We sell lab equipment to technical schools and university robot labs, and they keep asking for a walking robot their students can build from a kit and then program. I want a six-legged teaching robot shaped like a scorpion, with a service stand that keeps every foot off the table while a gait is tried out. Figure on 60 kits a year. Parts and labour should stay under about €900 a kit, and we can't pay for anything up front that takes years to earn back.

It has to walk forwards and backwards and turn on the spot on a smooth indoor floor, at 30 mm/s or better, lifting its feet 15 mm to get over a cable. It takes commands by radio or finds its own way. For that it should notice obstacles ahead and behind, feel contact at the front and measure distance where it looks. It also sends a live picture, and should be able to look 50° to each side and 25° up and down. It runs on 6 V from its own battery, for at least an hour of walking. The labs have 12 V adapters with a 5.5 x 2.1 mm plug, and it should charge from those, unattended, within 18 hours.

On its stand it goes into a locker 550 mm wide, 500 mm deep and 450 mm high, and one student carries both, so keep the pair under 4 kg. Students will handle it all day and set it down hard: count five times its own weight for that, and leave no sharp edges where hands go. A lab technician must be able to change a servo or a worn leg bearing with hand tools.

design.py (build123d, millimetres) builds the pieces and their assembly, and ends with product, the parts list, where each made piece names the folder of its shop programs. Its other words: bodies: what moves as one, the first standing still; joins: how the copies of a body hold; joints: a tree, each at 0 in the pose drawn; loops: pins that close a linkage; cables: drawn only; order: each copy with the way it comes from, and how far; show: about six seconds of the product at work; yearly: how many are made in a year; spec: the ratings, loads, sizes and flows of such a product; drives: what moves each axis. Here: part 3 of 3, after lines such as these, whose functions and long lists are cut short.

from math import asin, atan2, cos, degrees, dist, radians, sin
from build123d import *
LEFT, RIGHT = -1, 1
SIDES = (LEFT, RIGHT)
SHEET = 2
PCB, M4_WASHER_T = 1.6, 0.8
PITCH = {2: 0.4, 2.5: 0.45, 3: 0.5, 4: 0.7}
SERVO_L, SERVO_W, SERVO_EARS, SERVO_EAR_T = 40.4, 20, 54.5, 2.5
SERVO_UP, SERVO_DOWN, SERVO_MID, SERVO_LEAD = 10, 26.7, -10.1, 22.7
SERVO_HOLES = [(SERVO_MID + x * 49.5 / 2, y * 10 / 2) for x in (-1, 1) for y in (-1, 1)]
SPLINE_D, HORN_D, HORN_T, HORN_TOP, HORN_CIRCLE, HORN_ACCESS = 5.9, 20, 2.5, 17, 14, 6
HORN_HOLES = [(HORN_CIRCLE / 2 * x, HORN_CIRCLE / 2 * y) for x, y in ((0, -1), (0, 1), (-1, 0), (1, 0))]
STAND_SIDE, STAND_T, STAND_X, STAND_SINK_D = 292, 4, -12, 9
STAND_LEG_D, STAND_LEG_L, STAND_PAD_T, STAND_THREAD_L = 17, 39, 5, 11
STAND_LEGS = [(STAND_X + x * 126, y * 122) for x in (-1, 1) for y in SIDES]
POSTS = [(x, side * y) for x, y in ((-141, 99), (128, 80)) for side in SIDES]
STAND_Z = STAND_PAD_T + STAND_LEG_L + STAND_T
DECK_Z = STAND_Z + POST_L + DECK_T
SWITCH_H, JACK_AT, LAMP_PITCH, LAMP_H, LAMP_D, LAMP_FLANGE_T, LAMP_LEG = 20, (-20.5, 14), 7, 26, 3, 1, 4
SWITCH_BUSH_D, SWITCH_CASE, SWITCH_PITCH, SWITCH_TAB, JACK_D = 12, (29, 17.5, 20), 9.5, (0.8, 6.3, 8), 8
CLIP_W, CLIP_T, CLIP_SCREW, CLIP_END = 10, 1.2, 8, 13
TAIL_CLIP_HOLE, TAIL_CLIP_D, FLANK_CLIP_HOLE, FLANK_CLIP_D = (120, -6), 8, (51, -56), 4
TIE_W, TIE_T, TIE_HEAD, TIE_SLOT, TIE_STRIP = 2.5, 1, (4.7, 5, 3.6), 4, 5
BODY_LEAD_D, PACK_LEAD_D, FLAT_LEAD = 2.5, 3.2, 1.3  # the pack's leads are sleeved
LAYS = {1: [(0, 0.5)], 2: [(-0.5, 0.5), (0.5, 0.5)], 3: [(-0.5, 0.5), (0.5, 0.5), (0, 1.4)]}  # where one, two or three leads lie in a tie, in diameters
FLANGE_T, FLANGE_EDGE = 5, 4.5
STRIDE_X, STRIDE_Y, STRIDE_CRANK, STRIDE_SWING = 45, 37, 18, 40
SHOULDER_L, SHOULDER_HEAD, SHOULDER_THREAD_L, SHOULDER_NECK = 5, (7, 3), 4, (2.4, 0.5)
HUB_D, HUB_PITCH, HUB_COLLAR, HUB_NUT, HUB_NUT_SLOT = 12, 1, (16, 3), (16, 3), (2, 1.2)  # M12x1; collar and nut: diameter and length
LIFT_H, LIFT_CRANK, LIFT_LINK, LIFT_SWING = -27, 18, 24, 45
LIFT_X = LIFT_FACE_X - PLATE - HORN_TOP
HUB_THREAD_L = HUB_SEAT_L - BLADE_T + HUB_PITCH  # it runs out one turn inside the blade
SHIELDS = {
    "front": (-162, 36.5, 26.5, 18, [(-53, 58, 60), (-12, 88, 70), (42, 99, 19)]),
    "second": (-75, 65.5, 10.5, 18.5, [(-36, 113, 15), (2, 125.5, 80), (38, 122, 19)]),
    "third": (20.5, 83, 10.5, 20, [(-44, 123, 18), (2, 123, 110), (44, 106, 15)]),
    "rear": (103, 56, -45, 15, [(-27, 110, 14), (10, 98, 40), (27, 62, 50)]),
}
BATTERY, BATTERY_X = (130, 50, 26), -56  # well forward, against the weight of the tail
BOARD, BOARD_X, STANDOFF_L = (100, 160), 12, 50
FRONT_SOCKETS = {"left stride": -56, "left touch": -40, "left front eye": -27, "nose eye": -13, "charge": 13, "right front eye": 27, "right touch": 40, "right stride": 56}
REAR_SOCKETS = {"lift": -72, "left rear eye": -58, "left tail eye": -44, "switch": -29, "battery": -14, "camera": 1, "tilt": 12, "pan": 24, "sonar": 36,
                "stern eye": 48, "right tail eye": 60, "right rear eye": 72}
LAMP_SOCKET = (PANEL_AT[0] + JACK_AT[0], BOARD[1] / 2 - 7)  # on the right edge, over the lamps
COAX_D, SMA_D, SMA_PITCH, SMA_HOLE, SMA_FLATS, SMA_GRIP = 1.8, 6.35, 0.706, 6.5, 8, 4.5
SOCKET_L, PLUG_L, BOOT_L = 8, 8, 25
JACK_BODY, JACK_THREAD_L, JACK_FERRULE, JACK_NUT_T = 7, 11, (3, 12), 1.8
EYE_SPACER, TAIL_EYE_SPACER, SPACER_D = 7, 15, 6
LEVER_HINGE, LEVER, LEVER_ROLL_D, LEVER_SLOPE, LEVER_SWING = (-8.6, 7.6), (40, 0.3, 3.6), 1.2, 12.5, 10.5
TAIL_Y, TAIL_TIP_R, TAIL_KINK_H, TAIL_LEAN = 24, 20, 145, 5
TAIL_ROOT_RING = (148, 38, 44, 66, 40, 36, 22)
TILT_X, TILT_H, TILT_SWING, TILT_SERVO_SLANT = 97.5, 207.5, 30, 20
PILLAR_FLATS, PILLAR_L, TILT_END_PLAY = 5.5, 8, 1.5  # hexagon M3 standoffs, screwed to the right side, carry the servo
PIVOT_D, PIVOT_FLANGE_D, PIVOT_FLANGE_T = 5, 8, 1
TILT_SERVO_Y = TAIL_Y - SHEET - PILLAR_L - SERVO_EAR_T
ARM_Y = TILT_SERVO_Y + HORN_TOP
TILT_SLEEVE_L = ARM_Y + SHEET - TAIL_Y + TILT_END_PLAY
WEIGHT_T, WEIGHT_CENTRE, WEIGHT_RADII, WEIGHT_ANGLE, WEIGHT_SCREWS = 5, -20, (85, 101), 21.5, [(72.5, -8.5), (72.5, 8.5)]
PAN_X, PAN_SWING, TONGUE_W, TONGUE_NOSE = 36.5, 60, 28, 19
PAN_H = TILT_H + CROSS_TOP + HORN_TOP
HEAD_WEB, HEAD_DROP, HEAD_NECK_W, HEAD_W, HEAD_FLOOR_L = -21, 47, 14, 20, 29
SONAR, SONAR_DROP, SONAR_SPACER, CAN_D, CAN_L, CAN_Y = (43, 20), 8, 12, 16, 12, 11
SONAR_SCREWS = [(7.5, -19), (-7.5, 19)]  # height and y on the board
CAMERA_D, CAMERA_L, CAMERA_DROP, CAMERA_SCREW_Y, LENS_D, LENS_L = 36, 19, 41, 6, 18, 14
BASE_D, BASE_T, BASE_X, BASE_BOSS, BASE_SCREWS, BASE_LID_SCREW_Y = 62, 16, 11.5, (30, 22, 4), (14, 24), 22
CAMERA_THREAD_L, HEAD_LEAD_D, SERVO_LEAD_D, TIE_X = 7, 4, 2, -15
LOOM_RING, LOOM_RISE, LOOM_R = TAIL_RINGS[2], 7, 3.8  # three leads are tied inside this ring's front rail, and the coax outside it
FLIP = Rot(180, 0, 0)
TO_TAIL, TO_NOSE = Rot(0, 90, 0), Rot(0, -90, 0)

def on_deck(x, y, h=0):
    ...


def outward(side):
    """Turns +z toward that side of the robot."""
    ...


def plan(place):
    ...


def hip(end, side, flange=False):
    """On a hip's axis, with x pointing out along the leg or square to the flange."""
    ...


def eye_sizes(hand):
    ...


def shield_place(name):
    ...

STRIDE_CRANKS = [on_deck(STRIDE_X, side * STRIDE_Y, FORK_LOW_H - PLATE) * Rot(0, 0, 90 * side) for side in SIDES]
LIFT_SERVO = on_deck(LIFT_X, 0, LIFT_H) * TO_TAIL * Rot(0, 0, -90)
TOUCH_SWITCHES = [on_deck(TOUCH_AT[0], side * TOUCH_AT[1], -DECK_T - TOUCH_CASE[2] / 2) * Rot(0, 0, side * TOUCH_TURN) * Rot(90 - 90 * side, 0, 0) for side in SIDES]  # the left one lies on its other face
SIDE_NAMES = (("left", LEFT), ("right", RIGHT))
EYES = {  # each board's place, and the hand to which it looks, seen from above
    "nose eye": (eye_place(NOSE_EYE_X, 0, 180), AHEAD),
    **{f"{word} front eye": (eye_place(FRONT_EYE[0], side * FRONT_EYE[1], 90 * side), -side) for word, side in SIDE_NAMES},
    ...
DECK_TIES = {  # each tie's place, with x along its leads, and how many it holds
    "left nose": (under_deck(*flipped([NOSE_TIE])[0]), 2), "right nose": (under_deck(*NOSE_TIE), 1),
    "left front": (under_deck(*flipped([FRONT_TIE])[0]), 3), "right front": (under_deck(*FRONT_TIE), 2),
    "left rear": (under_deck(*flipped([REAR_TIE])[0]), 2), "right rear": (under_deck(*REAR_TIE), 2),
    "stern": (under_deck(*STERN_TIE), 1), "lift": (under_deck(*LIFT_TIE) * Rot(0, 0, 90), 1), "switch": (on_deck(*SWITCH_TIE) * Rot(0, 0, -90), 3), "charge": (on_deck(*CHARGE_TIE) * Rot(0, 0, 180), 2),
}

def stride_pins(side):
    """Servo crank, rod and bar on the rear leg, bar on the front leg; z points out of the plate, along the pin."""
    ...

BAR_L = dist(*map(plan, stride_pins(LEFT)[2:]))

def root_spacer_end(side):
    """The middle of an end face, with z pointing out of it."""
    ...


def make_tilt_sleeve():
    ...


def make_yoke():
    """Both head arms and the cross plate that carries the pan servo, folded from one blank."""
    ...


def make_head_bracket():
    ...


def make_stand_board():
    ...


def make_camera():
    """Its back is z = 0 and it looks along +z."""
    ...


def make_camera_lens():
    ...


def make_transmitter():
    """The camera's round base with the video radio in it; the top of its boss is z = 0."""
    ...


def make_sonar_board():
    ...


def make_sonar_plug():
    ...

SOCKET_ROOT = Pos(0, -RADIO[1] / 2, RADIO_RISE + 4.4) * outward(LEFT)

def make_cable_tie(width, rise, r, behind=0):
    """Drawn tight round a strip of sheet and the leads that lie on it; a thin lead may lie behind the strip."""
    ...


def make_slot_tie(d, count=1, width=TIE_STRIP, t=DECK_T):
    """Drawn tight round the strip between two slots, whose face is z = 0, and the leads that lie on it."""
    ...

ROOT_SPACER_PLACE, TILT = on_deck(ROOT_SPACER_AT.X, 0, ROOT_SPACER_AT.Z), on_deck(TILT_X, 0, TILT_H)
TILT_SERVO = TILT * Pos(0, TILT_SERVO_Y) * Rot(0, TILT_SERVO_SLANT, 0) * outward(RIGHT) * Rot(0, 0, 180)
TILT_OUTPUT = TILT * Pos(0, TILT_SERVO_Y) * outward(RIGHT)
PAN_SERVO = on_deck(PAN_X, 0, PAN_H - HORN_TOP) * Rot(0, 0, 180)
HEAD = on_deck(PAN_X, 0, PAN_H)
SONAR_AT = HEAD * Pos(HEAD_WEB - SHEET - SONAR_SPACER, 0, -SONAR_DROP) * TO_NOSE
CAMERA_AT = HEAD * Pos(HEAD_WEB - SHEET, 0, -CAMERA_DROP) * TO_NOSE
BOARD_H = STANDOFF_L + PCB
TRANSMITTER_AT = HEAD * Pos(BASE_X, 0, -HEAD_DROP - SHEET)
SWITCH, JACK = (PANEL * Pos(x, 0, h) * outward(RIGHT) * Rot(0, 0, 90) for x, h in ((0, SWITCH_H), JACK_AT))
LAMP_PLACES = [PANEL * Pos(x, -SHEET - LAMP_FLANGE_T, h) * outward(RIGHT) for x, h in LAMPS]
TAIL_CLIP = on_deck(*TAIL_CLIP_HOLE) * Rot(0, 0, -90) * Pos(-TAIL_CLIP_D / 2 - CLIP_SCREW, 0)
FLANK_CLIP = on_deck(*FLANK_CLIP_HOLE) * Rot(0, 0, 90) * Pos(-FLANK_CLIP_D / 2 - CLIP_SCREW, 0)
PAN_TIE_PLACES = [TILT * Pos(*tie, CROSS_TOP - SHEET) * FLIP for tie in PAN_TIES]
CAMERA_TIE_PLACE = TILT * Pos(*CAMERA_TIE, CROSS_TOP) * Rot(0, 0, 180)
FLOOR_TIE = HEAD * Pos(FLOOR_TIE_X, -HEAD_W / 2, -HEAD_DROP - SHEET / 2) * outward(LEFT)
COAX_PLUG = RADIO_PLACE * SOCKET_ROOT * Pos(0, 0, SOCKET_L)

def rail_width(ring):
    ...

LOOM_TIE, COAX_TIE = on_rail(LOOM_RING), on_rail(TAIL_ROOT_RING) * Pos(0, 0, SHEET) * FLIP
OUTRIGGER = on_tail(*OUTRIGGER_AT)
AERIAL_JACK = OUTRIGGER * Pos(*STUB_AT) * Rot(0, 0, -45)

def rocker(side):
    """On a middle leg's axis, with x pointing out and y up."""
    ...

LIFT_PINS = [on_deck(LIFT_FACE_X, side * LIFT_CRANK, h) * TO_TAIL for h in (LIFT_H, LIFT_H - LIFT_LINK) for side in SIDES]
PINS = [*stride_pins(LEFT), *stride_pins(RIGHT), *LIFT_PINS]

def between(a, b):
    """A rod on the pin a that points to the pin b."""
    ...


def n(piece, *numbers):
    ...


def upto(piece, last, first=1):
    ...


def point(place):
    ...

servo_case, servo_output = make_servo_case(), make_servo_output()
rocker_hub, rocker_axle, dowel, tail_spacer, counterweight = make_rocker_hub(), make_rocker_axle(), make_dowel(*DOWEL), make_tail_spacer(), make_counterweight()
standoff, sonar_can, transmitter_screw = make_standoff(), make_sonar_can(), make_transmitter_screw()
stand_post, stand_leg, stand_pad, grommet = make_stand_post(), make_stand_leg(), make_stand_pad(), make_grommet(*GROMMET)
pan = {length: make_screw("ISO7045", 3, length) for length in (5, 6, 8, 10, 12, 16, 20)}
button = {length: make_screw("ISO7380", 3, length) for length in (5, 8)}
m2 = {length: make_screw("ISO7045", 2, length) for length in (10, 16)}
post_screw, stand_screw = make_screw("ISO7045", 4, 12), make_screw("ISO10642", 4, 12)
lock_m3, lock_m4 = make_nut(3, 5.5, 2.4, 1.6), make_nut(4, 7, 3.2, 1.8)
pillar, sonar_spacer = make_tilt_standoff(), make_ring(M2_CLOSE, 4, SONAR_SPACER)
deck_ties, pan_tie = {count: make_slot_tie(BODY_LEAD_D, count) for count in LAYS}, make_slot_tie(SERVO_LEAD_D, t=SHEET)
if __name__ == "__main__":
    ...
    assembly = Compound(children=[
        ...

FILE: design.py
        *[place * deck_ties[1] for place, count in DECK_TIES.values() if count == 1],  # Single tie
        *[place * deck_ties[2] for place, count in DECK_TIES.values() if count == 2],  # Twin tie
        *[place * deck_ties[3] for place, count in DECK_TIES.values() if count == 3],  # Triple tie
        *[place * servo_case for place in (TILT_SERVO, PAN_SERVO)],  # Head servo case
        *[place * servo_output for place in (TILT_OUTPUT, PAN_SERVO)],  # Head servo output
        *[TILT_SERVO * Pos(*hole, SERVO_EAR_T) * pillar for hole in SERVO_HOLES],  # Tilt standoff
        *[TILT_SERVO * Pos(*hole, SERVO_EAR_T + PILLAR_L + SHEET) * button[5] for hole in SERVO_HOLES],  # Tilt standoff screw
        *[TILT_SERVO * Pos(*hole) * FLIP * pan[6] for hole in SERVO_HOLES],  # Tilt servo screw
        TILT * make_yoke(),  # Yoke-1
        *[TILT_OUTPUT * Pos(*hole, HORN_TOP + SHEET) * button[5] for hole in HORN_HOLES],  # Horn screw
        *[HEAD * Pos(*hole, SHEET) * button[5] for hole in HORN_HOLES[:2]],  # Horn screw
        TILT * Pos(0, -TAIL_Y) * outward(LEFT) * make_tilt_sleeve(),  # Tilt sleeve-1
        TILT * Pos(0, -TAIL_Y - TILT_SLEEVE_L - PIVOT_FLANGE_T) * outward(LEFT) * pan[16],  # Tilt screw-1
        TILT * Pos(0, SHEET - TAIL_Y) * outward(RIGHT) * lock_m3,  # Tilt nut-1
        *[TILT * Pos(0, side * (ARM_Y + SHEET + WEIGHT_T / 2)) * outward(LEFT) * counterweight for side in SIDES],  # Counterweight
        *[TILT * Pos(x, side * ARM_Y, z) * outward(-side) * button[8] for side in SIDES for x, z in WEIGHT_SCREWS],  # Weight screw
        HEAD * make_head_bracket(),  # Head bracket-1
        CAMERA_AT * make_camera(),  # Camera-1
        CAMERA_AT * make_camera_lens(),  # Camera lens-1
        *[CAMERA_AT * Pos(3, side * CAMERA_SCREW_Y, -SHEET) * FLIP * button[8] for side in SIDES],  # Camera screw
        TRANSMITTER_AT * make_transmitter(),  # Transmitter-1
        *[TRANSMITTER_AT * Pos(0, side * BASE_LID_SCREW_Y, -BASE_BOSS[2]) * transmitter_screw for side in SIDES],  # Transmitter screw
        *[HEAD * Pos(x, 0, -HEAD_DROP) * button[8] for x in BASE_SCREWS],  # Camera screw
        SONAR_AT * make_sonar_board(),  # Sonar board-1
        *[SONAR_AT * Pos(0, side * CAN_Y, PCB) * sonar_can for side in SIDES],  # Sonar can
        SONAR_AT * Pos(7, 0) * make_sonar_plug(),  # Sonar plug-1
        *[SONAR_AT * Pos(*hole, -SONAR_SPACER) * sonar_spacer for hole in SONAR_SCREWS],  # Sonar spacer
        *[SONAR_AT * Pos(*hole, PCB) * m2[16] for hole in SONAR_SCREWS],  # Sonar screw
        HEAD * Pos(TIE_X, 0) * make_cable_tie(HEAD_NECK_W, 1.15 * HEAD_LEAD_D, HEAD_LEAD_D / 2),  # Cable tie-1
        FLOOR_TIE * make_slot_tie(HEAD_LEAD_D, width=SHEET, t=TIE_STRIP),  # Floor tie-1
        CAMERA_TIE_PLACE * make_slot_tie(HEAD_LEAD_D, t=SHEET),  # Camera tie-1
        *[place * pan_tie for place in PAN_TIE_PLACES],  # Pan tie
        LOOM_TIE * make_cable_tie(rail_width(LOOM_RING) + 0.2, LOOM_RISE, LOOM_R, COAX_D),  # Loom tie-1
        COAX_TIE * make_cable_tie(rail_width(TAIL_ROOT_RING) + 0.2, 1.05 * COAX_D, COAX_D / 2),  # Coax tie-1
        Pos(0, 0, STAND_Z) * make_stand_board(),  # Stand board-1
        *[Pos(*post, STAND_Z) * stand_post for post in POSTS],  # Stand post
        *[Pos(*post, STAND_Z - STAND_T) * FLIP * post_screw for post in POSTS],  # Post screw
        *[Pos(*leg, STAND_PAD_T) * stand_leg for leg in STAND_LEGS],  # Stand leg
        *[Pos(*leg, STAND_Z) * stand_screw for leg in STAND_LEGS],  # Stand screw
        *[Pos(*leg, STAND_PAD_T) * stand_pad for leg in STAND_LEGS],  # Stand pad
    ])


# ---------------------------------------------------------------- product

ALU, BAR_ALU, STEEL = "aluminium 5052-H32", "aluminium 6061-T6", "mild steel S235"
BLACK, MATT, SATIN, CHAMPAGNE = "#0c0c0e paint", "#2b2a28 paint", "aluminium", "#cfc5ad anodised aluminium"
LEG_SERVO, HEAD_SERVO = "model servo 40 x 20 with round metal horn, metal gears, 6 V 2 A, 1 N m", "model servo 40 x 20 with round metal horn, plastic gears, 6 V 1 A, 0.4 N m"
LIFT_SERVO_UNIT = "digital model servo 40 x 20 with round metal horn, metal gears, 6 V 2.3 A, 1.8 N m"
TOUCH_UNIT, TRANSMITTER = "subminiature microswitch with 40 mm lever, 20 x 10, 5 A, solder", "2.4 GHz video transmitter with aerial, 6 V 120 mA"
CAMERA, SONAR_UNIT, RADIO_UNIT = "colour camera 6 V 80 mA", "ultrasonic rangefinder module 5 V 30 mA", "433 MHz serial radio module 5 V 40 mA"
PLUG_UNIT = "SMA plug, 50 ohm, crimp, for RG178, with boot"
UP, DOWN, BACK, FORWARD = [0, 0, 1], [0, 0, -1], [1, 0, 0], [-1, 0, 0]


def thread(d, start, end, male=False, pitch=None):
    return {"male": male, "d": d, "pitch": pitch or PITCH[d], "from": list(start), "to": list(end)}


def unit(bought, material, finish, grams, threads=()):
    return {"bought": bought, "material": material, "finish": finish, "grams": grams, **({"threads": list(threads)} if threads else {})}


def nylon_spacer(d, length, outside=SPACER_D):
    return unit(f"round spacer M{d} x {length}, bore {d + 0.2}, outside {outside}, nylon", "pa6", "black plastic", round(0.0009 * (outside ** 2 - (d + 0.2) ** 2) * length, 2))


HORN_THREADS = [thread(3, (*hole, HORN_TOP), (*hole, HORN_TOP - HORN_T)) for hole in HORN_HOLES]
MADE = {
    (ALU, BLACK): ["Deck", "Left tail side", "Right tail side", "Aerial outrigger"],
    (ALU, MATT): ["Middle leg"],
    (ALU, SATIN): ["Left rib", "Right rib", "Yoke", "Head bracket", "Battery strap", "Battery stop", "Switch panel", "Lift bracket", "Hip flange", "Stride rod", "Coupling bar", "Lift link"],
    (ALU, CHAMPAGNE): ["Front shield", "Second shield", "Third shield", "Rear shield"],
    (BAR_ALU, BLACK): ["Hip boss", "Tail spacer", "Root spacer", "Stand post"],
    (BAR_ALU, SATIN): ["Rocker hub"],
    (BAR_ALU, "white paint"): ["Stand leg"],
    (STEEL, MATT): ["Left leg", "Right leg"],
    (STEEL, "zinc steel"): ["Stride crank", "Lift crank", "Counterweight"],
    ("stainless steel 303", "stainless steel"): ["Hip pin", "Rocker axle", "Tilt sleeve"],
    ("PA12", "black plastic"): ["Eye hood"],
    ("PA12", "#b4b9c8 plastic"): ["Corner foot", "Middle foot"],
    ("FR4", "#1f7a34 plastic"): ["Main board", "Infrared board", "Left infrared board", "Right infrared board"],
    ("MDF", "white paint"): ["Stand board"],
}

STANDARD = {  # screws that go into metal and have no lock nut are set with thread locker
    "ISO7045 M3x5": ["Stop screw", "Strap screw", "Panel screw"],
    "ISO7045 M3x6": ["Crank screw", "Servo screw", "Rib screw", "Tilt servo screw"],
    "ISO7045 M3x8": ["Flange screw", "Board screw"],
    "ISO7045 M3x10": ["Servo bolt", "Standoff screw", "Tail screw"],
    "ISO7045 M3x12": ["Eye screw"],
    "ISO7045 M3x16": ["Long flange screw", "Tilt screw"],
    "ISO7045 M3x20": ["Long eye screw"],
    "ISO7045 M2x10": ["Touch screw"],
    "ISO7045 M2x16": ["Sonar screw"],
    "ISO7045 M4x12": ["Post screw", "Clip screw"],
    "ISO7380 M3x8": ["Tail spacer screw", "Camera screw"],
    "ISO2338 3x6": ["Bracket dowel"],
    "DIN6799 5": ["Axle clip"],
    "ISO10511 M3": ["Servo nut", "Eye nut", "Tail nut", "Tilt nut"],
    "ISO10511 M4": ["Hip nut", "Clip nut"],
    "ISO4035 M8x1": ["Socket nut"],
    "ISO7089 M4": ["Clip washer"],
    "JACK 5.5x2.1": ["Charge socket"],
    "FOOT 17x5": ["Stand pad"],
}
TIES = {  # by the piece that they go round
    "Deck-1": [*upto("Single tie", 3), *upto("Twin tie", 5), *upto("Triple tie", 2)],
    "Right tail side-1": ["Loom tie-1", "Coax tie-1"],
    "Yoke-1": ["Camera tie-1", *upto("Pan tie", 2)],
    "Head bracket-1": ["Cable tie-1", "Floor tie-1"],
}
PIECES = {
    **{name: {"folder": name.lower().replace(" ", "_"), "material": material, "finish": finish} for (material, finish), names in MADE.items() for name in names},
    **{name: {"bought": size} for size, names in STANDARD.items() for name in names},
    "Hip screw": {"bought": "ISO7380 M4x30", "finish": "blackened steel"},
    "Charging lamp": {"bought": "LED 3", "finish": "yellow plastic"},
    "Full lamp": {"bought": "LED 3", "finish": "green plastic"},
    "Outrigger screw": {"bought": "ISO7380 M3x5", "finish": "blackened steel"},
    "Tilt standoff screw": {"bought": "ISO7380 M3x5", "finish": "blackened steel"},
    "Shield screw": {"bought": "ISO7380 M3x5", "finish": "zinc steel"},
    "Horn screw": {"bought": "ISO7380 M3x5", "finish": "zinc steel"},
    "Bracket screw": {"bought": "ISO4762 M2.5x6", "finish": "zinc steel"},
    "Weight screw": {"bought": "ISO7380 M3x8", "finish": "zinc steel"},
    "Stand screw": {"bought": "ISO10642 M4x12", "finish": "zinc steel"},
    "Leg servo case": unit(LEG_SERVO, "pa6, glass-filled", "black plastic", 53.8),
    "Leg servo output": unit(LEG_SERVO, "aluminium", "aluminium", 3.2, HORN_THREADS),
    "Lift servo case": unit(LIFT_SERVO_UNIT, "pa6, glass-filled", "black plastic", 58.8),
    "Lift servo output": unit(LIFT_SERVO_UNIT, "aluminium", "aluminium", 3.2, HORN_THREADS),
    "Head servo case": unit(HEAD_SERVO, "pa6, glass-filled", "black plastic", 38.8),
    "Head servo output": unit(HEAD_SERVO, "aluminium", "aluminium", 3.2, HORN_THREADS),
    "Hip bush": unit("flanged plain bush 6 x 8 x 6, flange 12, plastic", "filled pa6 with solid lubricant", "dark grey plastic", 0.29),
    "Rocker bush": unit("flanged plain bush 6 x 8 x 6, flange 12, plastic", "filled pa6 with solid lubricant", "dark grey plastic", 0.29),
    "Rod bush": unit("flanged plain bush 4 x 5.5 x 4, flange 9.5, plastic", "filled pa6 with solid lubricant", "dark grey plastic", 0.12),
    "Rod screw": unit("precision shoulder screw 4 x 5, M3, thread 4 long, 12.9", "alloy steel 12.9", "blackened steel", 1.5, [thread(3, (0, 0, -SHOULDER_NECK[1]), (0, 0, -SHOULDER_THREAD_L), True)]),
    "Grommet": unit("rubber grommet for a 20 mm hole, 20 x 15, 3 mm panel", "rubber", "black rubber", 2.17) | {"flexible": True},
    "Small grommet": unit("rubber grommet for a 12 mm hole, 12 x 8, 3 mm panel", "rubber", "black rubber", 1.03) | {"flexible": True},
    "Cable clip": unit("nylon P-clip 8 mm, 10 wide, M4, black", "pa6", "black plastic", 0.75) | {"flexible": True},
    "Small cable clip": unit("nylon P-clip 4 mm, 10 wide, M4, black", "pa6", "black plastic", 0.5) | {"flexible": True},
    **{tie.rpartition("-")[0]: unit("cable tie 2.5 x 100, nylon, 80 N", "pa66", "black plastic", 0.3) | {"flexible": True} for ties in TIES.values() for tie in ties},
    "Hub nut": unit("slotted round panel nut M12x1, 16 wide, 3 thick, brass", "brass", "nickel plated", 2.42, [thread(HUB_D, (0, 0, 0), (0, 0, HUB_NUT[1]), False, HUB_PITCH)]),
    "Battery": unit("NiMH battery pack 6 V 4.5 Ah, five C cells, with thermal cut-out", "nickel-plated steel in pvc sleeve", "#15181c plastic", 420),
    "Battery pad": unit("self-adhesive EPDM foam pad 15 x 40 x 5", "foam", "black rubber", 0.4),
    "Main switch": unit("toggle switch M12, on-on, SPDT, 10 A 250 V", "brass", "nickel plated", 25, [thread(SWITCH_BUSH_D, (0, 0, 0.5), (0, 0, 12), True, 1)]),
    "Switch nut": unit("thin panel nut M12x1, hexagon 14, 2 thick, brass", "brass", "nickel plated", 1, [thread(SWITCH_BUSH_D, (0, 0, 0), (0, 0, 2), False, 1)]),
    "Touch switch": unit(TOUCH_UNIT, "pbt", "black plastic", 1.6),
    "Touch lever": unit(TOUCH_UNIT, "stainless steel 301", "stainless steel", 0.35),
    "Touch sleeve": unit("heat-shrink tube 3.2 mm, pvc, 28 long, pressed shut at the tip", "pvc", "black rubber", 0.15) | {"flexible": True},
    "Standoff": unit("hexagon standoff M3 x 50, female-female, 5.5 across flats, nylon", "pa6", "black plastic", 1.4,
                     [thread(3, (0, 0, 0), (0, 0, 8)), thread(3, (0, 0, STANDOFF_L), (0, 0, STANDOFF_L - 8))]),
    "Tilt standoff": unit("hexagon standoff M3 x 8, female-female, 5.5 across flats, brass", "brass", "nickel plated", 1.41,
                          [thread(3, (0, 0, end), (0, 0, PILLAR_L / 2)) for end in (0, PILLAR_L)]),
    "Eye spacer": nylon_spacer(3, EYE_SPACER),
    "Long eye spacer": nylon_spacer(3, TAIL_EYE_SPACER),
    "Short eye spacer": nylon_spacer(3, EYE_SPACER - FLANGE_T),
    "Sonar spacer": nylon_spacer(2, SONAR_SPACER, 4),
    "Radio": unit(RADIO_UNIT, "FR4", "#1f7a34 plastic", 2),
    "Aerial socket": unit(RADIO_UNIT, "brass", "brass", 2, [thread(SMA_D, *[point(SOCKET_ROOT * Pos(0, 0, z)) for z in (1, SOCKET_L)], True, SMA_PITCH)]),
    "Coax plug": unit(PLUG_UNIT, "brass", "brass", 2.8, [thread(SMA_D, (0, 0, 0), (0, 0, -SMA_GRIP), False, SMA_PITCH)]),
    "Coax boot": unit(PLUG_UNIT, "pvc", "black rubber", 0.5),
    "Aerial jack": unit("SMA right-angle bulkhead jack, 50 ohm, crimp, for RG178", "brass", "brass", 5, [thread(SMA_D, (0, 0, 1), (0, 0, JACK_THREAD_L), True, SMA_PITCH)]),
    "Jack nut": unit("SMA panel nut 1/4-36, hexagon 8, 1.8 thick, brass", "brass", "brass", 0.4, [thread(SMA_D, (0, 0, 0), (0, 0, JACK_NUT_T), False, SMA_PITCH)]),
    "Radio aerial": unit("433 MHz helical stub aerial, 48 mm, with SMA plug", "copper wire in rubber", "black rubber", 6, [thread(SMA_D, (0, 0, 0), (0, 0, -SMA_GRIP), False, SMA_PITCH)]),
    "Camera": unit(CAMERA, "ABS", "#66707c plastic", 18, [thread(3, (3, side * CAMERA_SCREW_Y, 0), (3, side * CAMERA_SCREW_Y, CAMERA_THREAD_L)) for side in SIDES]),
    "Camera lens": unit(CAMERA, "aluminium and glass", "chrome", 5),
    "Transmitter": unit(TRANSMITTER, "ABS", "#5a636e plastic", 45, [thread(3, (x - BASE_X, 0, 0), (x - BASE_X, 0, -CAMERA_THREAD_L)) for x in BASE_SCREWS]),
    "Transmitter screw": unit(TRANSMITTER, "steel", "zinc steel", 0.1),
    "Sonar board": unit(SONAR_UNIT, "FR4", "#1f7a34 plastic", 4),
    "Sonar can": unit(SONAR_UNIT, "aluminium", "aluminium", 2.5),
    "Sonar plug": unit(SONAR_UNIT, "pa6", "white plastic", 1),
}
PIECES["Rocker hub"]["threads"] = [thread(HUB_D, (0, 0, 0), (0, 0, HUB_THREAD_L), True, HUB_PITCH)]


def hinge(name, on, moves, place, axis, swing=None):
    return {"name": name, "type": "hinge", "on": on, "moves": moves, "at": point(place), "axis": axis, **({"range": [-swing, swing]} if swing else {})}


def put(copies, way=None, travel=40):
    return {"put": copies, **({"from": way, "travel": travel} if way else {})}


def bushed(rod):
    """The steps that press a rod's two bushes in."""
    return {"group": rod, "steps": [put([rod]), put(n("Rod bush", *ROD_PINS[rod]), axis_of(PINS[ROD_PINS[rod][0] - 1], (0, 0, -1)))]}


def axis_of(place, direction=(0, 0, 1)):
    return [round(v, 5) for v in (place * Pos(direction)).position - place.position]


ROD_PINS = {"Stride rod-1": (1, 2), "Coupling bar-1": (3, 4), "Stride rod-2": (5, 6), "Coupling bar-2": (7, 8), "Lift link-1": (9, 11), "Lift link-2": (10, 12)}
EYE_BOARDS = ["Infrared board-1", "Right infrared board-1", "Left infrared board-1", "Left infrared board-2", "Right infrared board-2", "Infrared board-2", "Infrared board-3", "Infrared board-4"]  # in the order of EYES
BODIES = {
    "frame": ["Deck-1"],
    "lift crank": ["Lift servo output-1", "Lift crank-1", *upto("Crank screw", 12, 9), *n("Rod screw", 9, 10)],
    "yoke": ["Head servo output-1", "Yoke-1", *upto("Horn screw", 4), *upto("Counterweight", 2), *upto("Weight screw", 4), "Head servo case-2", *upto("Servo bolt", 4), *upto("Servo nut", 4),
             *TIES["Yoke-1"]],
    "head": ["Head servo output-2", "Head bracket-1", *n("Horn screw", 5, 6), "Camera-1", "Camera lens-1", "Transmitter-1", *upto("Transmitter screw", 2), *upto("Camera screw", 4),
             "Sonar board-1", "Sonar plug-1", *upto("Sonar can", 2), *upto("Sonar spacer", 2), *upto("Sonar screw", 2), *TIES["Head bracket-1"]],
}
JOINTS = [hinge("lift", "frame", "lift crank", LIFT_SERVO, BACK, LIFT_SWING), hinge("tilt", "frame", "yoke", TILT, [0, 1, 0], TILT_SWING), hinge("pan", "yoke", "head", HEAD, UP, PAN_SWING)]
LOOPS, HIP_STEPS, LEG_STEPS, ROCKER_STEPS, BAR_STEPS = [], [], [], [], []
for k, (word, side) in enumerate(SIDE_NAMES):
    crank_pin, rod_pin, rear_pin, front_pin = stride_pins(side)
    front, rear = 2 * k + 1, 2 * k + 2
    BODIES |= {
        f"{word} crank": [f"Leg servo output-{k + 1}", f"Stride crank-{k + 1}", *upto("Crank screw", 4 * k + 4, 4 * k + 1), *n("Rod screw", 4 * k + 1)],
        **{f"{word} {body}": [rod, *n("Rod bush", *ROD_PINS[rod])] for body, rod in (("rod", f"Stride rod-{k + 1}"), ("bar", f"Coupling bar-{k + 1}"), ("link", f"Lift link-{k + 1}"))},
        f"{word} middle leg": [*[f"{piece}-{k + 1}" for piece in ("Middle leg", "Middle foot", "Rocker hub", "Hub nut")], *n("Rocker bush", front, rear), *n("Rod screw", 11 + k)],
        f"{word} touch lever": [*n("Touch lever", k + 1), *n("Touch sleeve", k + 1)],
    }
    for j, (end, pins) in enumerate((("front", [4 * k + 4]), ("rear", [4 * k + 2, 4 * k + 3]))):
        leg, number = f"{word.title()} leg-{j + 1}", 2 * k + j + 1
        BODIES[f"{word} {end} leg"] = [leg, *[f"{piece}-{number}" for piece in ("Corner foot", "Hip pin", "Hip screw", "Hip nut")], *n("Rod screw", *pins)]
        JOINTS.append(hinge(f"{word} {end} hip", "frame", f"{word} {end} leg", hip(end, side), UP))
        HIP_STEPS += [{"group": f"{word} {end} bearing", "steps": [put(n("Hip flange", number)), put(n("Hip boss", number), DOWN), put(n("Hip bush", number), DOWN)]},
                      put([f"@{word} {end} bearing"], DOWN)]
        LEG_STEPS += [{"group": f"{word} {end} leg", "steps": [put([leg]), put(n("Corner foot", number), DOWN)]}, put([f"@{word} {end} leg"], axis_of(hip(end, side), (1, 0, 0)), 70)]
    JOINTS += [
        hinge(f"{word} stride", "frame", f"{word} crank", STRIDE_CRANKS[k], [0, 0, -side], STRIDE_SWING),
        hinge(f"{word} rod eye", f"{word} crank", f"{word} rod", crank_pin, UP),
        hinge(f"{word} bar eye", f"{word} rear leg", f"{word} bar", rear_pin, UP),
        hinge(f"{word} rocker", "frame", f"{word} middle leg", rocker(side), BACK),
        hinge(f"{word} link eye", "lift crank", f"{word} link", LIFT_PINS[k], BACK),
        hinge(f"{word} touch", "frame", f"{word} touch lever", TOUCH_SWITCHES[k] * Pos(*LEVER_HINGE), [0, 0, -side]) | {"range": [0, LEVER_SWING]},
    ]
    LOOPS += [{"between": [f"{word} rod", f"{word} rear leg"], "at": point(rod_pin), "axis": UP},
              {"between": [f"{word} bar", f"{word} front leg"], "at": point(front_pin), "axis": UP},
              {"between": [f"{word} link", f"{word} middle leg"], "at": point(LIFT_PINS[k + 2]), "axis": BACK}]
    ROCKER_STEPS += [
        {"group": f"{word} middle leg", "steps": [
            put(n("Middle leg", k + 1)), put(n("Middle foot", k + 1), DOWN), put(n("Rocker hub", k + 1), BACK), put(n("Hub nut", k + 1), FORWARD),
            put(n("Rocker bush", front), FORWARD), put(n("Rocker bush", rear), BACK)]},
        put([f"@{word} middle leg"], DOWN, 60), put(n("Rocker axle", k + 1), FORWARD, 75), put(n("Axle clip", front, rear), DOWN, 20)]
    BAR_STEPS += [bushed(f"Coupling bar-{k + 1}"), {"put": [f"@Coupling bar-{k + 1}"], "path": [[0, 0, -2], axis_of(between(rear_pin, front_pin), (BAR_L, 0, 0))]},  # it slides in over the middle leg's arm
                  bushed(f"Stride rod-{k + 1}"), put([f"@Stride rod-{k + 1}"], DOWN)]

ORDER = [
    put(["Deck-1"]), put([*upto("Grommet", 4), "Small grommet-1"], UP),
    *HIP_STEPS, put([*upto("Flange screw", 10), *upto("Long flange screw", 2)], UP), put(upto("Hip bush", 8, 5), UP),
    put(upto("Standoff", 4), UP), put(upto("Standoff screw", 4), DOWN),
    put(["Small cable clip-1"], UP), put(["Clip screw-2"], UP), put(["Clip nut-2"], DOWN),
    *[put([f"Leg servo case-{k}", f"Leg servo output-{k}"], UP) for k in (1, 2)], put(upto("Servo screw", 8), UP),
    put(upto("Stride crank", 2), DOWN), put(upto("Crank screw", 8), DOWN),
    *LEG_STEPS, put(upto("Hip pin", 4), DOWN), put(upto("Hip screw", 4), UP), put(upto("Hip nut", 4), DOWN),
    {"group": "lift", "steps": [
        put(["Lift bracket-1"]), put(upto("Bracket dowel", 2), UP), put(["Lift servo case-1", "Lift servo output-1"], BACK), put(upto("Servo screw", 12, 9), BACK),
        put(["Lift crank-1"], BACK), put(upto("Crank screw", 12, 9), BACK), *ROCKER_STEPS,
        *[step for rod in upto("Lift link", 2) for step in (bushed(rod), put([f"@{rod}"], BACK))], put(upto("Rod screw", 12, 9), BACK)]},
    put(["@lift"], DOWN, 70), put(upto("Bracket screw", 10), UP),
    *BAR_STEPS, put(upto("Rod screw", 8), DOWN),
    {"group": "panel", "steps": [
        put(["Switch panel-1"]), put(["Charge socket-1"], [0, 1, 0]), put(["Socket nut-1"], [0, -1, 0]), put(["Charging lamp-1", "Full lamp-1"], [0, -1, 0]),
        {"put": ["Main switch-1"], "path": [[0, -12.5, 0], [0, -30, -7]]}, {"put": ["Switch nut-1"], "path": [[0, 10.5, 0], [0, 30, 7]]}]},
    put(["@panel"], UP), put(upto("Panel screw", 2), UP),
    put(upto("Battery stop", 2), UP), put(upto("Stop screw", 4), UP),
    {"group": "strap", "steps": [put(["Battery strap-1"]), put(["Battery pad-1"], DOWN)]}, put(["Battery-1"], UP), put(["@strap"], UP), put(upto("Strap screw", 2), UP),
    {"group": "tail", "steps": [
        put(["Right tail side-1"]), put(["Aerial outrigger-1"], [0, 1, 0]), put(upto("Outrigger screw", 2), axis_of(OUTRIGGER, (0, -1, 0))),
        put(upto("Tilt standoff", 4), [0, -1, 0]), put(upto("Tilt standoff screw", 4), [0, 1, 0]),
        put(["Head servo case-1", "Head servo output-1"], [0, -1, 0]), put(upto("Tilt servo screw", 4), [0, -1, 0], 50),
        put([*upto("Tail spacer", 2), "Root spacer-1"], [0, -1, 0]), put(n("Tail spacer screw", 3, 4), [0, 1, 0]), put(["Tail spacer screw-6"], axis_of(root_spacer_end(RIGHT))),
        put(["Left tail side-1"], [0, -1, 0]), put(n("Tail spacer screw", 1, 2), [0, -1, 0]), put(["Tail spacer screw-5"], axis_of(root_spacer_end(LEFT)))]},
    put(["@tail"], UP), put(upto("Tail screw", 4), DOWN), put(upto("Tail nut", 4), UP, 15),
    put(["Cable clip-1"], UP), put(["Clip washer-1"], UP), put(["Clip screw-1"], UP), put(["Clip nut-1"], DOWN),
    put(["Aerial jack-1"], axis_of(AERIAL_JACK, (0, 0, -1))), put(["Jack nut-1"], axis_of(AERIAL_JACK)), put(["Radio aerial-1"], axis_of(AERIAL_JACK)),
    *[{"group": name, "steps": [put([board]), put(n("Eye hood", k), DOWN)]} for k, (name, board) in enumerate(zip(EYES, EYE_BOARDS), 1)],
    put([*upto("Eye spacer", 10), *upto("Short eye spacer", 2)], DOWN), *[put([f"@{name}"], DOWN) for name in EYES if "tail" not in name], put([*upto("Eye screw", 10), *upto("Eye nut", 2)], DOWN),
    put(upto("Long eye spacer", 4), DOWN), *[put([f"@{name}"], DOWN) for name in EYES if "tail" in name], put(upto("Long eye screw", 4), DOWN),
    *[put([f"Touch switch-{k}", f"Touch lever-{k}"], DOWN) for k in (1, 2)], put(upto("Touch screw", 4), DOWN),
    *[put([f"Touch sleeve-{k}"], axis_of(place * Rot(0, 0, LEVER_SLOPE), (1, 0, 0))) for k, place in enumerate(TOUCH_SWITCHES, 1)], {"put": TIES["Deck-1"], "in_place": "tied"},
    {"group": "controller", "steps": [put(["Main board-1"]), put(["Radio-1", "Aerial socket-1"], UP)]},
    put(["@controller"], UP), put(upto("Board screw", 4), UP), put(["Coax plug-1", "Coax boot-1"], [0, -1, 0]),
    put(["Left rib-1", "Right rib-1"], UP, 90), put(upto("Rib screw", 4), UP),
    {"group": "yoke", "steps": [
        put(["Yoke-1"]), put(["Counterweight-1"], [0, -1, 0]), put(n("Weight screw", 1, 2), [0, 1, 0]), put(["Counterweight-2"], [0, 1, 0]), put(n("Weight screw", 3, 4), [0, -1, 0]),
        put(["Head servo case-2", "Head servo output-2"], UP), put(upto("Servo bolt", 4), UP), put(upto("Servo nut", 4), DOWN)]},
    {"put": ["@yoke"], "path": [[-16, 0, 0], [0, 0, 90]]}, put(upto("Horn screw", 4), [0, 1, 0]), put(["Tilt sleeve-1"], [0, -1, 0]), {"put": ["Tilt nut-1"], "from": UP, "travel": 40}, put(["Tilt screw-1"], [0, -1, 0]),
    {"group": "head", "steps": [
        put(["Head bracket-1"]), put(["Camera-1", "Camera lens-1"], FORWARD), put(n("Camera screw", 1, 2), BACK, 60), put(["Transmitter-1", *upto("Transmitter screw", 2)], DOWN), put(n("Camera screw", 3, 4), UP, 60),
        put(upto("Sonar spacer", 2), FORWARD), put(["Sonar board-1", *upto("Sonar can", 2), "Sonar plug-1"], FORWARD), put(upto("Sonar screw", 2), FORWARD)]},
    put(["@head"], FORWARD, 110), put(n("Horn screw", 5, 6), UP), {"put": [tie for piece, ties in TIES.items() if piece != "Deck-1" for tie in ties], "in_place": "tied"},
    *[{"put": [f"{name.title()} shield-1"], "path": [axis_of(shield_place(name), (0, 0, 2)), [0, 0, 20], [0, -260, 0]]} for name in SHIELDS],
    put(upto("Shield screw", 8), [0, -1, 0]), put(upto("Shield screw", 16, 9), [0, 1, 0]),
    {"group": "stand", "steps": [
        put(["Stand board-1"]), put(upto("Stand post", 4), UP), put(upto("Post screw", 4), DOWN), put(upto("Stand leg", 4), DOWN), put(upto("Stand screw", 4), UP), put(upto("Stand pad", 4), DOWN)]},
    put(["@stand"], DOWN, 110),
]


def cable(d, finish, *points):
    """A lead through points (x, y, height) on the frame, or (x, y, height, body). Where a place is given for a point, the lead runs along its x."""
    bodies = [p[-1] if isinstance(p[-1], str) else "frame" for p in points]
    at = [p[0].position if isinstance(p[0], Location) else Vector(p[0], p[1], DECK_Z + p[2]) for p in points]
    ways = []
    for k, p in enumerate(points):
        before, after = at[k] - at[max(k - 1, 0)], at[min(k + 1, len(at) - 1)] - at[k]
        way = before.normalized() + after.normalized() if 0 < k < len(at) - 1 else before + after
        if isinstance(p[0], Location):
            along = Plane(p[0]).x_dir
            way = along if along.dot(way) > 0 else -along
        ways.append(way.normalized())
    return {"d": d, "finish": finish, "through": [[body, [round(v, 2) for v in a], [round(v, 3) for v in way]] for body, a, way in zip(bodies, at, ways)]}


def spot(place):
    return *plan(place), place.position.Z - DECK_Z


def socket(name, shift=0):
    """The last three points of a lead, which rises to its plug on the main board."""
    way, y = (-1, FRONT_SOCKETS[name]) if name in FRONT_SOCKETS else (1, REAR_SOCKETS[name])
    return [(BOARD_X + way * (BOARD[0] / 2 + out), y + shift, BOARD_H + rise) for out, rise in ((16, -4), (3, 2.5), (-6, 2.5))]


def eye(name):
    """The first two points of an infrared board's lead."""
    board, hand = EYES[name]
    return [spot(board * Pos(eye_sizes(hand)[2], 0, PCB + out)) for out in (2.5, 11)]


def on_side(side, *points):
    return [(x, side * y, h) for x, y, h in points]


def tied(name, k=0):
    """The point of a lead in one of the deck's ties."""
    place, count = DECK_TIES[name]
    return (place * Pos(0, *[BODY_LEAD_D * v for v in LAYS[count][k]]),)


def body_leads(word, side):
    """Touch switch and the three infrared boards of one side."""
    outer, inner = (1, 0) if side == LEFT else (0, 1)
    return [
        cable(BODY_LEAD_D, LEAD, spot(TOUCH_SWITCHES[side > 0] * Pos(0.8, -9)), *on_side(side, (-188, 32, -7), (-165, 32, -6)), tied(f"{word} nose", 1 if side == LEFT else 0),
              *on_side(side, (-118, 32, -6.5)), tied(f"{word} front", 2 if side == LEFT else inner), *on_side(side, (-82, 37, -11), (-76, 44, -8), (-76, 50, 2), (-73, 46, 20), (-66, 43, 37)), *socket(f"{word} touch")),
        cable(BODY_LEAD_D, LEAD, *eye(f"{word} front eye"), *on_side(side, (-120, 62, -35), (-110, 45, -31), (-108, 39, -10)), tied(f"{word} front", outer),
              *on_side(side, (-86, 38.5, -8), (-81, 46, -6), (-79, 50, 2), (-77, 44, 20), (-68, 32, 37)), *socket(f"{word} front eye")),
        cable(BODY_LEAD_D, LEAD, *eye(f"{word} rear eye"), *on_side(side, (113, 58, -34), (100, 32, -31), (106, 17, -13)), tied(f"{word} rear", outer),
              *on_side(side, (79, 16, -9), (71, 17, -4), (71, 20, 12), (83, 43, 25)), *socket(f"{word} rear eye")),
        cable(BODY_LEAD_D, LEAD, *eye(f"{word} tail eye"), *on_side(side, (121, 26, -42), (107, 14, -39), (107, 11, -14)), tied(f"{word} rear", inner),
              *on_side(side, (77, 13, -9), (70, 14, -3), (72, 16, 13), (86, 32, 28)), *socket(f"{word} tail eye")),
    ]


def switch_lead(k):
    """From one of the main switch's three terminals."""
    x, y, h = spot(SWITCH * Pos(k * SWITCH_PITCH, 0, -SHEET - SWITCH_CASE[2] - SWITCH_TAB[2] / 2))
    return cable(BODY_LEAD_D, "red plastic", (x + 2, y, h), (66 - 2 * k, 62, 0.8 * h), (73 - 3.5 * k, 55, 7 - 3 * k), tied("switch", (1, 2, 0)[k + 1]), (70 - 3 * k, 30, 6), (62 - 3 * k, 14, 15), (60 - 3 * k, -10, 19),
                 (67 - 2 * k, -25 - 3 * k, 24), (79, -29 - 4 * k, 34), *socket("switch", -4 * k))


def lamp_lead(place, k):
    """A twin lead from a lamp's legs, up round the board's edge to its half of the lamps' plug."""
    (x, y, h), pins = spot(place * Pos(0, 0, 1 - LAMP_LEG)), LAMP_SOCKET[0] + 2 * k
    return cable(FLAT_LEAD, LEAD, (x, y, h), (x, y - 6, h + 4), (x, y - 5, h + 12), (pins, y + 4, BOARD_H - 7), (pins, y + 3, BOARD_H), (pins, y - 4, BOARD_H + 2.5), (pins, LAMP_SOCKET[1] + 2, BOARD_H + 2.5))


def clip(place, d, across, up):
    """A lead's way through a P-clip of that size, given from its middle."""
    return [(place * Pos(across, k * CLIP_W / 2, CLIP_T + d / 2 + up) * Rot(0, 0, 90),) for k in (1, -1)]


def tail_clip(across, up):
    return clip(TAIL_CLIP, TAIL_CLIP_D, -across, up)


def loom(across, d):
    """Two points of a lead under the loom tie."""
    return [(LOOM_TIE * Pos(k * TIE_W, across, SHEET + d / 2 + 0.1),) for k in (1, -1)]


# Supply rails
#   VBAT    6 V NiMH pack, 4.5 Ah -> XT30 socket -> 10 A blade fuse -> the common of the 10 A changeover switch. On, it feeds +6V; off, it lays the pack to the charger alone.
#   CHARGE  12 V adapter -> charge socket -> resettable fuse, diode and clamp -> charger: a steady 0.4 A, which a timer cuts off after 15 hours. Its lamps: yellow, charging; green, full.
#   +6V     about 3 A in the gait and 8.3 A with all stalled. Each branch has its own resettable fuse: the stride servos (2 A stalled) and the lift servo (2.3 A) 1.1 A,
#           the head servos (1 A) 0.5 A, camera and video transmitter (0.2 A) 0.5 A. The main switch is the stop: it cuts every drive.
#   +5V     LF50 regulator, 0.5 A: ATmega128, radio, sonar and eight infrared boards.
# Each servo has its driver and potentiometer inside, and takes its pulses from a timer output: left stride, right stride, lift, tilt and pan sockets.
# Each infrared board has a four-core lead to its own eye socket, the touch switches go to the touch sockets, the sonar to a capture input.
# Every plug is keyed, and no power plug fits another's socket: pack XT30, switch VH 3, charge socket PH 2, lamps PH 4, servos XH 3.
# A lead of several cores is drawn as one cable, without its plugs
LEAD, PAN_LEAD_H = "black rubber", PAN_H - HORN_TOP - SERVO_LEAD
CABLES = [
    # Battery, main switch, charge socket, lamps and the sensors under the deck
    *[cable(PACK_LEAD_D, finish, (BATTERY_X + BATTERY[0] / 2 - 9, y, 24), (10, y, 30), (30, y, 32), (52, y, 29), (70, y, 28), (80, y, 36), *socket("battery", y - REAR_SOCKETS["battery"]))
      for finish, y in (("red plastic", -11.5), (LEAD, -16.5))],
    *map(switch_lead, (-1, 0, 1)),
    cable(BODY_LEAD_D, LEAD, spot(JACK * Pos(0, 0, -11)), (32, 72, 13), (25, 63, 8), tied("charge", 0), (-18, 58, 10), (-42, 42, 34), (-60, 22, 39), *socket("charge")),
    *[lamp_lead(place, k) for place, k in zip(LAMP_PLACES, (-1, 1))],
    cable(BODY_LEAD_D, LEAD, *eye("nose eye"), (-181, -6, -36), (-164, -19, -28), (-156, -26, -10), tied("left nose", 0), tied("left front", 0), (-84, -33, -8), (-76, -41, -6), (-74, -45, 3), (-76, -36, 22), (-68, -21, 38),
          *socket("nose eye")),
    cable(BODY_LEAD_D, LEAD, *eye("stern eye"), (122, 0, -35), (109, 0, -29), (104, 0, -12), tied("stern"), (79.5, 7.5, -9.5), (73, 11, -3), (75, 12, 13), (78, 24, 30), *socket("stern eye")),
    *body_leads("left", LEFT), *body_leads("right", RIGHT),
    # Stride servos and lift servo
    cable(FLAT_LEAD, LEAD, (55, -STRIDE_Y, SERVO_EAR_T + SERVO_LEAD), (63, -39, 24), (66, -52, 16), (63, -63, 6), *clip(FLANK_CLIP, FLANK_CLIP_D, 1.3, 0)[::-1], (20, -63, 10), (-15, -59, 28), (-42, -57, 36), *socket("left stride")),
    cable(FLAT_LEAD, LEAD, (55, STRIDE_Y, SERVO_EAR_T + SERVO_LEAD), (60, 40, 23), (62, 48, 19), (54, 56, 11), (33, 58, 6), tied("charge", 1), (-16, 56, 13), (-42, 57, 34), *socket("right stride")),
    cable(BODY_LEAD_D, LEAD, (LIFT_X - SERVO_LEAD, -10, LIFT_H), (-48, -19, -23), (-43, -26, -11), tied("lift"), (-41, -51, -8), (-41, -57, -4), (-38, -59, 11), (-22, -61, 17), (15, -66, 4),
          *clip(FLANK_CLIP, FLANK_CLIP_D, -0.7, 0), (68, -68, 10), (79, -71, 30), *socket("lift")),
    # Down the tail, under the loom tie and through the clip at its foot: tilt servo, pan servo and camera; their sleeves are smooth
    cable(SERVO_LEAD_D, LEAD, (88, TILT_SERVO_Y - SERVO_LEAD, 211), (82, -13, 214), (83, -15, 221), (95, -15, 222), (120, -14, 214), (143, -12, 197), (156, -5, 178), (161, 10, 156), (162, 20, 137),
          *loom(2.9, SERVO_LEAD_D), (164, 19, 98), (151, 14, 62), (142, 11, 34), (135, 7, 14), *tail_clip(0, 2.8), (103, 7, 15), (94, 11, 35), *socket("tilt")),
    # The pan servo's lead climbs its case, is tied twice under the yoke, and sags behind it for the tilt
    cable(SERVO_LEAD_D, LEAD, *[(x, y, PAN_LEAD_H + h, "yoke") for x, y, h in ((26.5, 0, 0), (21.5, 3, 5), (23, 10, 11), (31, 15, 16))], *[(place * Pos(0, 0, SERVO_LEAD_D / 2), "yoke") for place in PAN_TIE_PLACES],
          (85, 16, 177, "yoke"), (120, 15, 166), (150, 16, 169), (167, 19, 158), (169, 21, 138), *loom(-2.9, SERVO_LEAD_D), (171, 19, 98), (157, 9, 62), (151, 0, 30), (145, 1, 8), *tail_clip(0, -2.8),
          (101, 7, 4.5), (92, 11, 15), (88, 21, 36), *socket("pan")),
    # The camera's lead leaves the transmitter's lid, is tied to the head and again to the yoke, and rounds the tilt axis. The loop between the ties is 110 mm long, so that full pan bends it on 4 diameters
    cable(HEAD_LEAD_D, LEAD, (on_deck(62.5, -13.5, 149.5) * Rot(0, -45, 0), "head"), (FLOOR_TIE * Pos(0, 0, HEAD_LEAD_D / 2), "head"), (103, -15, 140, "yoke"), (116, -9, 146, "yoke"), (116, 0, 163, "yoke"),
          (99, -9, 183, "yoke"), (CAMERA_TIE_PLACE * Pos(0, 0, HEAD_LEAD_D / 2), "yoke"), (71, -6, 198, "yoke"), (79, 3, 220), (91, 8, 231), (108, 8, 231), (125, 8, 220), (146, 9, 202), (160, 11, 178), (164, 15, 156), (165, 20, 137),
          *loom(0, HEAD_LEAD_D), (167, 16, 98), (156, 4, 72), (147, 1, 50), (143, 2, 26), (137, 3.5, 10), *tail_clip(-2, 0), (101, 3.5, 11), (92, 2, 32), *socket("camera")),
    # The sonar's lead arches over both axes and the tail's back
    cable(HEAD_LEAD_D, LEAD, (9, 0, 206, "head"), (PAN_X + TIE_X, 0, PAN_H + SHEET + HEAD_LEAD_D / 2, "head"), (40, -1, 211, "head"), (72, -3, 225, "yoke"), (109, -4, 227), (145, -6, 210), (177, -9, 179), (191, -11, 144),
          (190, -12, 105), (180, -12, 68), (168, -9, 38), (156, 3, 19), (141, 10, 8), *tail_clip(2, 0), (101, 11, 10), (95, 23, 29), *socket("sonar")),
    # Camera to video transmitter
    cable(1.6, LEAD, (6, 0, 143.5, "head"), (8, 0, 139.5, "head"), (13, 0, 137.5, "head"), (18, 0, 138, "head")),
    # The radio's coax turns back under the third shield, goes over the left rib and under the rear shield, and up the outside of the tail to the aerial
    cable(COAX_D, "#d9a596 plastic", (COAX_PLUG * Pos(0, 0, PLUG_L - SMA_GRIP + BOOT_L) * TO_NOSE,), (-12, -116, 53), (-5, -109, 45), (6, -99, 52), (30, -80, 64), (57, -55, 65), (70, -45, 67), (78, -45, 80),
          (80, -39, 83), (80, -31, 78), (82, -27, 63), (96, -17, 52), (105, -3, 48), (109, 21, 42), (114, 36, 25), (124, 45, 23), (131, 43, 34), (COAX_TIE * Pos(0, 0, SHEET + COAX_D / 2),), (153, 33, 60), (160, 31, 83), (169, 29, 99),
          (LOOM_TIE * Pos(0, 0, -COAX_D / 2),), (169, 32, 129), (172, 46, 126), (AERIAL_JACK * Pos(JACK_FERRULE[1], 0, -JACK_NUT_T - JACK_BODY / 2),)),
]

product = {
    "name": "Six-legged teaching robot",
    "yearly": 60,
    "pieces": PIECES,
    "bodies": BODIES,
    "joins": [
        *[[f"Hip boss-{k}", f"Hip flange-{k}", "glue"] for k in range(1, 5)],
        *[[f"Hip bush-{k + j}", f"Hip boss-{k}", "press"] for k in range(1, 5) for j in (0, 4)],  # bushes are sold oversize for a reamed bore, and drawn as fitted
        *[[f"Rocker hub-{k}", f"{piece}-{k}", "glue"] for k in (1, 2) for piece in ("Middle leg", "Hub nut")],
        *[[f"Rocker bush-{2 * k - j}", f"Rocker hub-{k}", "press"] for k in (1, 2) for j in (0, 1)],
        *[[dowel, "Lift bracket-1", "press"] for dowel in upto("Bracket dowel", 2)],
        *[[f"Axle clip-{2 * k - j}", f"Rocker axle-{k}", "snap"] for k in (1, 2) for j in (0, 1)],
        *[[f"Rod bush-{k}", rod, "press"] for rod, pins in ROD_PINS.items() for k in pins],
        *[[f"Eye hood-{k}", board, "glue"] for k, board in enumerate(EYE_BOARDS, 1)],
        *[[f"Corner foot-{k + 1}", leg, "glue"] for k, leg in enumerate([*upto("Left leg", 2), *upto("Right leg", 2)])],
        *[[f"Middle foot-{k}", f"Middle leg-{k}", "glue"] for k in (1, 2)],
        *[[f"Stand pad-{k}", f"Stand leg-{k}", "glue"] for k in range(1, 5)],
        *[["Deck-1", post, "rests"] for post in upto("Stand post", 4)],
        *[[name, "Deck-1", "snap"] for name in (*upto("Grommet", 4), "Small grommet-1")],  # folded into the hole, where the groove grips the deck
        ["Battery pad-1", "Battery strap-1", "glue"],
        *[[f"Touch sleeve-{k}", f"Touch lever-{k}", "press"] for k in (1, 2)],  # shrunk on, and drawn as fitted
        *[[lamp, "Switch panel-1", "glue"] for lamp in ("Charging lamp-1", "Full lamp-1")],
        *[[tie, piece, "tie"] for piece, ties in TIES.items() for tie in ties],
        ["Radio-1", "Main board-1", "solder"],
    ],
    "joints": JOINTS,
    "loops": LOOPS,
    "drives": [  # peak is the stall torque, and a model servo keeps up a third of that
        *[{"joint": joint, "by": [f"Leg servo case-{k}", f"Leg servo output-{k}"], "rated": 0.33, "peak": 1, "speed": 350} for k, joint in enumerate(("left stride", "right stride"), 1)],
        {"joint": "lift", "by": ["Lift servo case-1", "Lift servo output-1"], "rated": 0.6, "peak": 1.8, "speed": 330},
        *[{"joint": joint, "by": [f"Head servo case-{k}", f"Head servo output-{k}"], "rated": 0.13, "peak": 0.4, "speed": 315} for k, joint in enumerate(("tilt", "pan"), 1)],
    ],
    "cables": CABLES,
    "order": ORDER,
    "show": [
        {"move": {"lift": 40, "pan": 25}, "seconds": 0.5},
        {"move": {"left stride": -35, "right stride": 35, "pan": 55, "tilt": -15}, "seconds": 0.7},
        {"move": {"lift": -40, "tilt": -25}, "seconds": 0.6},
        {"move": {"left stride": 35, "right stride": -35, "pan": 0, "tilt": 0}, "seconds": 0.9},
        {"move": {"lift": 40, "pan": -30, "tilt": 20}, "seconds": 0.6},
        {"move": {"left stride": -35, "right stride": 35, "pan": -55}, "seconds": 0.9},
        {"move": {"lift": -40, "tilt": 0}, "seconds": 0.6},
        {"move": {"left stride": 0, "right stride": 0, "pan": 0}, "seconds": 0.7},
        {"move": {"lift": 0}, "seconds": 0.5},
    ],
    "spec": {"grams": 2900, "volts": 6},
}
